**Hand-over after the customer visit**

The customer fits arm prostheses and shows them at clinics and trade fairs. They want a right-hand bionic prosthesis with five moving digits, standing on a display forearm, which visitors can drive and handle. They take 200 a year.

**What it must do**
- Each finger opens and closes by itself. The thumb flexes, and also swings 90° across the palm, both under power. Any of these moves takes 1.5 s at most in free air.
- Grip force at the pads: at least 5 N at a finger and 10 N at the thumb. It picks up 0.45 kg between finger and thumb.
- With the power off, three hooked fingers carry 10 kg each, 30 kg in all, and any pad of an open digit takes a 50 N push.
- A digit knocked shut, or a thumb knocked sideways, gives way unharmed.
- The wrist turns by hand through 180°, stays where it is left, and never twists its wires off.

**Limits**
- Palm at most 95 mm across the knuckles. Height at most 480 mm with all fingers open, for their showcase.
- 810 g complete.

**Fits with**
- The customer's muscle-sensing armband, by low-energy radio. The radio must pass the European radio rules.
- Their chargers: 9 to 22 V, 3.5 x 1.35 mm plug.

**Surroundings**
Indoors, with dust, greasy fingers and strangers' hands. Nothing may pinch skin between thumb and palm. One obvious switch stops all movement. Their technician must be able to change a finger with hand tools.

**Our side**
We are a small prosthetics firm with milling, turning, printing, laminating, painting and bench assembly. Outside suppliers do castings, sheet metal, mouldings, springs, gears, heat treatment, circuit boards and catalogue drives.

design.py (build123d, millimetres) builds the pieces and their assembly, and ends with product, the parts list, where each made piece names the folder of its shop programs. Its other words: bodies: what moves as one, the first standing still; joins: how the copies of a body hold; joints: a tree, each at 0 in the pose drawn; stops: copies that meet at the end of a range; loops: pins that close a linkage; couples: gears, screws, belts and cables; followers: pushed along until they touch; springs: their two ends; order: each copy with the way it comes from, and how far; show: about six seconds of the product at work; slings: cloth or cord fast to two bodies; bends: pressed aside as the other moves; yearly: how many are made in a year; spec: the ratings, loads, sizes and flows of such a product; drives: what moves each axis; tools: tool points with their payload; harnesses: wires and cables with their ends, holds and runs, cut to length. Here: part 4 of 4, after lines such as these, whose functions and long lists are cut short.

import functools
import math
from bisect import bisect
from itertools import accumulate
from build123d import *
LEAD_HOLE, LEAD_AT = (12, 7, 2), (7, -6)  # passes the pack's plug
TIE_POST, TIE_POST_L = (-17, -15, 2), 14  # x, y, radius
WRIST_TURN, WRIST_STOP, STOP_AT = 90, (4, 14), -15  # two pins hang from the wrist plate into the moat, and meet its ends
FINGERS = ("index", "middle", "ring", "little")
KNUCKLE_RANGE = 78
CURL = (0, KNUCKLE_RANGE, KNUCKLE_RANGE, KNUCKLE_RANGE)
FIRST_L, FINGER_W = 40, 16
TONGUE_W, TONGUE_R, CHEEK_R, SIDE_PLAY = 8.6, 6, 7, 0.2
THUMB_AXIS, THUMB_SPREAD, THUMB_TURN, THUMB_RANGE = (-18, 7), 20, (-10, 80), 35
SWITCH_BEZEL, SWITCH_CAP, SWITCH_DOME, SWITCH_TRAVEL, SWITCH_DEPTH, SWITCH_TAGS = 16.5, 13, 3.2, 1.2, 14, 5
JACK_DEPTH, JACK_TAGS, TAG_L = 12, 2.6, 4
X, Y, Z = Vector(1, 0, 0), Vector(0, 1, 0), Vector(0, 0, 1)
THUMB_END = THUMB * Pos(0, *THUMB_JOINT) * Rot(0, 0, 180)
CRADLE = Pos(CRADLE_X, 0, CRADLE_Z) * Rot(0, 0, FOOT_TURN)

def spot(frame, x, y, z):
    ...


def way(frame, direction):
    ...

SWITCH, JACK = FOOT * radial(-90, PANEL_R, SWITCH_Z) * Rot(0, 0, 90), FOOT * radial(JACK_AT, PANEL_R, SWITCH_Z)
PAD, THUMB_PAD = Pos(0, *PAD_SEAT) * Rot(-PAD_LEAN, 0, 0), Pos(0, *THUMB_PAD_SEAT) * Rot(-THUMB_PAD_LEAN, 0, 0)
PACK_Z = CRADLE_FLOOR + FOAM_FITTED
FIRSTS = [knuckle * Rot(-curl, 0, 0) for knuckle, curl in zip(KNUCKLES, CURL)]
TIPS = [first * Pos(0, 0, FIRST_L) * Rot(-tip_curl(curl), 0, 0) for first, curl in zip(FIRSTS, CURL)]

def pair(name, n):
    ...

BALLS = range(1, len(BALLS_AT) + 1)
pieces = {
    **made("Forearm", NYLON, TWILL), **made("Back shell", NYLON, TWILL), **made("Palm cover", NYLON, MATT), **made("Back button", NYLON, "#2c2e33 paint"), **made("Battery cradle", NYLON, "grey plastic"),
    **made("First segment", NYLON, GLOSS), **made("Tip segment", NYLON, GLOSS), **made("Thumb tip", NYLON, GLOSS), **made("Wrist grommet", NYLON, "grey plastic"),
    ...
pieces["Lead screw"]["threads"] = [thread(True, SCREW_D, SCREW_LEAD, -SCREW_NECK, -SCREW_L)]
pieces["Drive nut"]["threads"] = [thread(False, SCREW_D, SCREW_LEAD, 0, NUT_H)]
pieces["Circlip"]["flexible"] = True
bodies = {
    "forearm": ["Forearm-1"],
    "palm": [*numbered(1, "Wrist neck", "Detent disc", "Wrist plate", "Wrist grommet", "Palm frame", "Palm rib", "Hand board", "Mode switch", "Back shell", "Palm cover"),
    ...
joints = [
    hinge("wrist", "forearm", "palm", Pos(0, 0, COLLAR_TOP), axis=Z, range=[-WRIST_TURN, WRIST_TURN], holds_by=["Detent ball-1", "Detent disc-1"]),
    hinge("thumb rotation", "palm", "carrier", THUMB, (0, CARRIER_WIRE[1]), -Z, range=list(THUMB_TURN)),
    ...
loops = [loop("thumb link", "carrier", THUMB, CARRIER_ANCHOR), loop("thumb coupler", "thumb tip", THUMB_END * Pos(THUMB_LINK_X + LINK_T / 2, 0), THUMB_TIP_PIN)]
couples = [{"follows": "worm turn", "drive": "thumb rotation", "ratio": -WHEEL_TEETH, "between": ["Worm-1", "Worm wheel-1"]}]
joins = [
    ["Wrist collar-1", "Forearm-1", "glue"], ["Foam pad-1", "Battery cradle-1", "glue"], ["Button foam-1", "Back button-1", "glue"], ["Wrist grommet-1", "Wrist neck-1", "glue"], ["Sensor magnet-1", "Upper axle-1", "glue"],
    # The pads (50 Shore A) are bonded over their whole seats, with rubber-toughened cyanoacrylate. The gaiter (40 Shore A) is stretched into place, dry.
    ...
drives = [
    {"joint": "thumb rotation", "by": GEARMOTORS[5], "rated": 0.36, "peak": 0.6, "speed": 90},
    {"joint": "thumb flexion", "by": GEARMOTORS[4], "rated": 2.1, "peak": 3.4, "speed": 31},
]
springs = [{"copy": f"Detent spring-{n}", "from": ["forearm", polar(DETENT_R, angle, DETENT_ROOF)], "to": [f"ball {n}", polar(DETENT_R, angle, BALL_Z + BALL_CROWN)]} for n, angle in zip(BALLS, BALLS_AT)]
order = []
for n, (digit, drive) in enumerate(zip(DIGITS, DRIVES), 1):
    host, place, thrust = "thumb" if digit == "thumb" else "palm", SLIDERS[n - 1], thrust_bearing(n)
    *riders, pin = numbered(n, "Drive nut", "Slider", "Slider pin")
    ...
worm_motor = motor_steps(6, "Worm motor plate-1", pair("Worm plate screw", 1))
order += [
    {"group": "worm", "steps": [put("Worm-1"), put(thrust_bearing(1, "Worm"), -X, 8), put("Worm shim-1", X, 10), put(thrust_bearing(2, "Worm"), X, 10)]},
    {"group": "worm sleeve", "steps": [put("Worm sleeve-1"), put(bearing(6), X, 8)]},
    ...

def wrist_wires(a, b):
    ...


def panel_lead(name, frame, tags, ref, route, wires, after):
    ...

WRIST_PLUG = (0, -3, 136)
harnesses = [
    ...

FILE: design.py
    # The arm lead's slack lets the hand come 70 mm out of the collar, where the plug is parted.
    {"name": "Arm lead", "after": "Cradle screw-2",
     "ends": {"plug": {"by": "Nano-Fit 2x2", "at": WRIST_PLUG, "out": -Z, "row": X, "mates": "Wrist lead.plug", "body": "forearm"}, "arm": {"board": "Power board-1", "ref": "J4"}},
     "holds": {"cradle": {"tie": "Battery cradle-1", "at": spot(CRADLE, TIE_POST[0] + 4.2, TIE_POST[1], 4 - TIE_POST_L), "along": -Z}},
     "runs": [["plug", 180, *(spot(CRADLE, x, -16, z) for x, z in ((0, 80), (16, 64), (-18, 44), (14, 24), (-12, 6))), "cradle"], ["cradle", 37, spot(CRADLE, -13, -6, -28), "arm"]], "wires": wrist_wires("plug", "arm")},
    {"name": "Pack lead", "after": "Power board screw-2",
     "ends": {"pack": {"on": "Battery pack-1", "by": "lead", "at": spot(CRADLE, *LEAD_AT, PACK_Z), "out": -Z}, "board": {"board": "Power board-1", "ref": "J1"}},
     "runs": [["pack", 52, spot(CRADLE, *LEAD_AT, -17), spot(CRADLE, LEAD_AT[0], -1, -28), "board"]],
     "wires": [["PACK", "pack.1", "board.1", "AWG20 silicone red", 4.3], ["GND", "pack.2", "board.2", "AWG20 silicone black", 4.3], ["NTC", "pack.3", "board.3", "AWG26 silicone white", 0.001]]},
    panel_lead("Power switch", SWITCH, [(x, 0, -SWITCH_DEPTH - TAG_L) for x in (-SWITCH_TAGS / 2, SWITCH_TAGS / 2)], "J2", [30, spot(CRADLE, 1, -3, -28)],
               (("FUSED", "AWG20 silicone red", 4.3), ("+7V4", "AWG20 silicone red", 4.3)), "Switch nut-1"),
    panel_lead("Charge socket", JACK, [(0, y, -JACK_DEPTH - TAG_L) for y in (0, JACK_TAGS)], "J3", [28, spot(CRADLE, 11, 5.5, -26)],
               (("CHARGE", "AWG26 silicone red", 1), ("GND", "AWG26 silicone black", 1)), "Socket nut-1"),
]


def grip(knuckles, rotation, flexion, seconds, wrist=0):
    move = {f"{finger} knuckle": angle - curl for finger, angle, curl in zip(FINGERS, knuckles, CURL)}
    return {"move": {**move, "thumb rotation": rotation, "thumb flexion": flexion, "wrist": wrist}, "seconds": seconds}


product = {
    "name": "Bionic prosthetic hand on its display forearm",
    "yearly": 200,
    "pieces": pieces, "bodies": bodies, "joins": joins, "joints": joints, "loops": loops, "couples": couples, "springs": springs, "drives": drives, "order": order, "harnesses": harnesses,
    "stops": [*({"joint": "wrist", "at": end, "between": [pin, "Wrist ring-1"]} for end, pin in zip((WRIST_TURN, -WRIST_TURN), pair("Stop pin", 1))),
              *({"joint": "thumb rotation", "at": end, "between": ["Thumb carrier-1", "Thumb flange-1"]} for end in THUMB_TURN)],
    "followers": [{"joint": "mode click", "between": ["Mode switch knob-1", "Back button-1"], "toward": -1},
                  *({"joint": f"detent {n}", "between": [f"Detent ball-{n}", "Detent disc-1"], "toward": -1} for n in BALLS)],
    "bends": [["Button foam-1", "Hand board-1"]],
    "slings": [["Gaiter-1", "palm", "thumb"]],
    "tools": [*({"on": f"Finger pad-{n}", "at": spot(tip * PAD, 0, 5, 12), "payload_kg": 0.45} for n, tip in enumerate(TIPS, 1)), {"on": "Thumb pad-1", "at": spot(THUMB_END * THUMB_PAD, 0, 5, 10), "payload_kg": 1}],
    "show": [grip((0, 0, 0, 0), 58, 0, 1.2, WRIST_TURN), grip((50, 30, 20, 10), 58, 17, 0.9, WRIST_TURN), grip((0, 0, 0, 0), 30, 0, 0.9, WRIST_TURN),
             grip((KNUCKLE_RANGE,) * 4, 30, 26, 1.2, WRIST_TURN), grip(CURL, 30, 0, 1.2), grip(CURL, 0, 0, 0.6)],
    "spec": {"grams": 810, "volts": 7.4, "loads": [
        *({"on": f"First segment-{n}", "newtons": 100, "way": Z, "at": spot(FIRSTS[n - 1], 0, CHEEK_R, FIRST_L - 10)} for n in (2, 3, 4)),
        *({"on": pad_copy, "newtons": 50, "way": way(seat, -Y), "at": spot(seat, 0, 5, 12)} for pad_copy, seat in (("Finger pad-1", TIPS[0] * PAD), ("Thumb pad-1", THUMB_END * THUMB_PAD)))]},
}
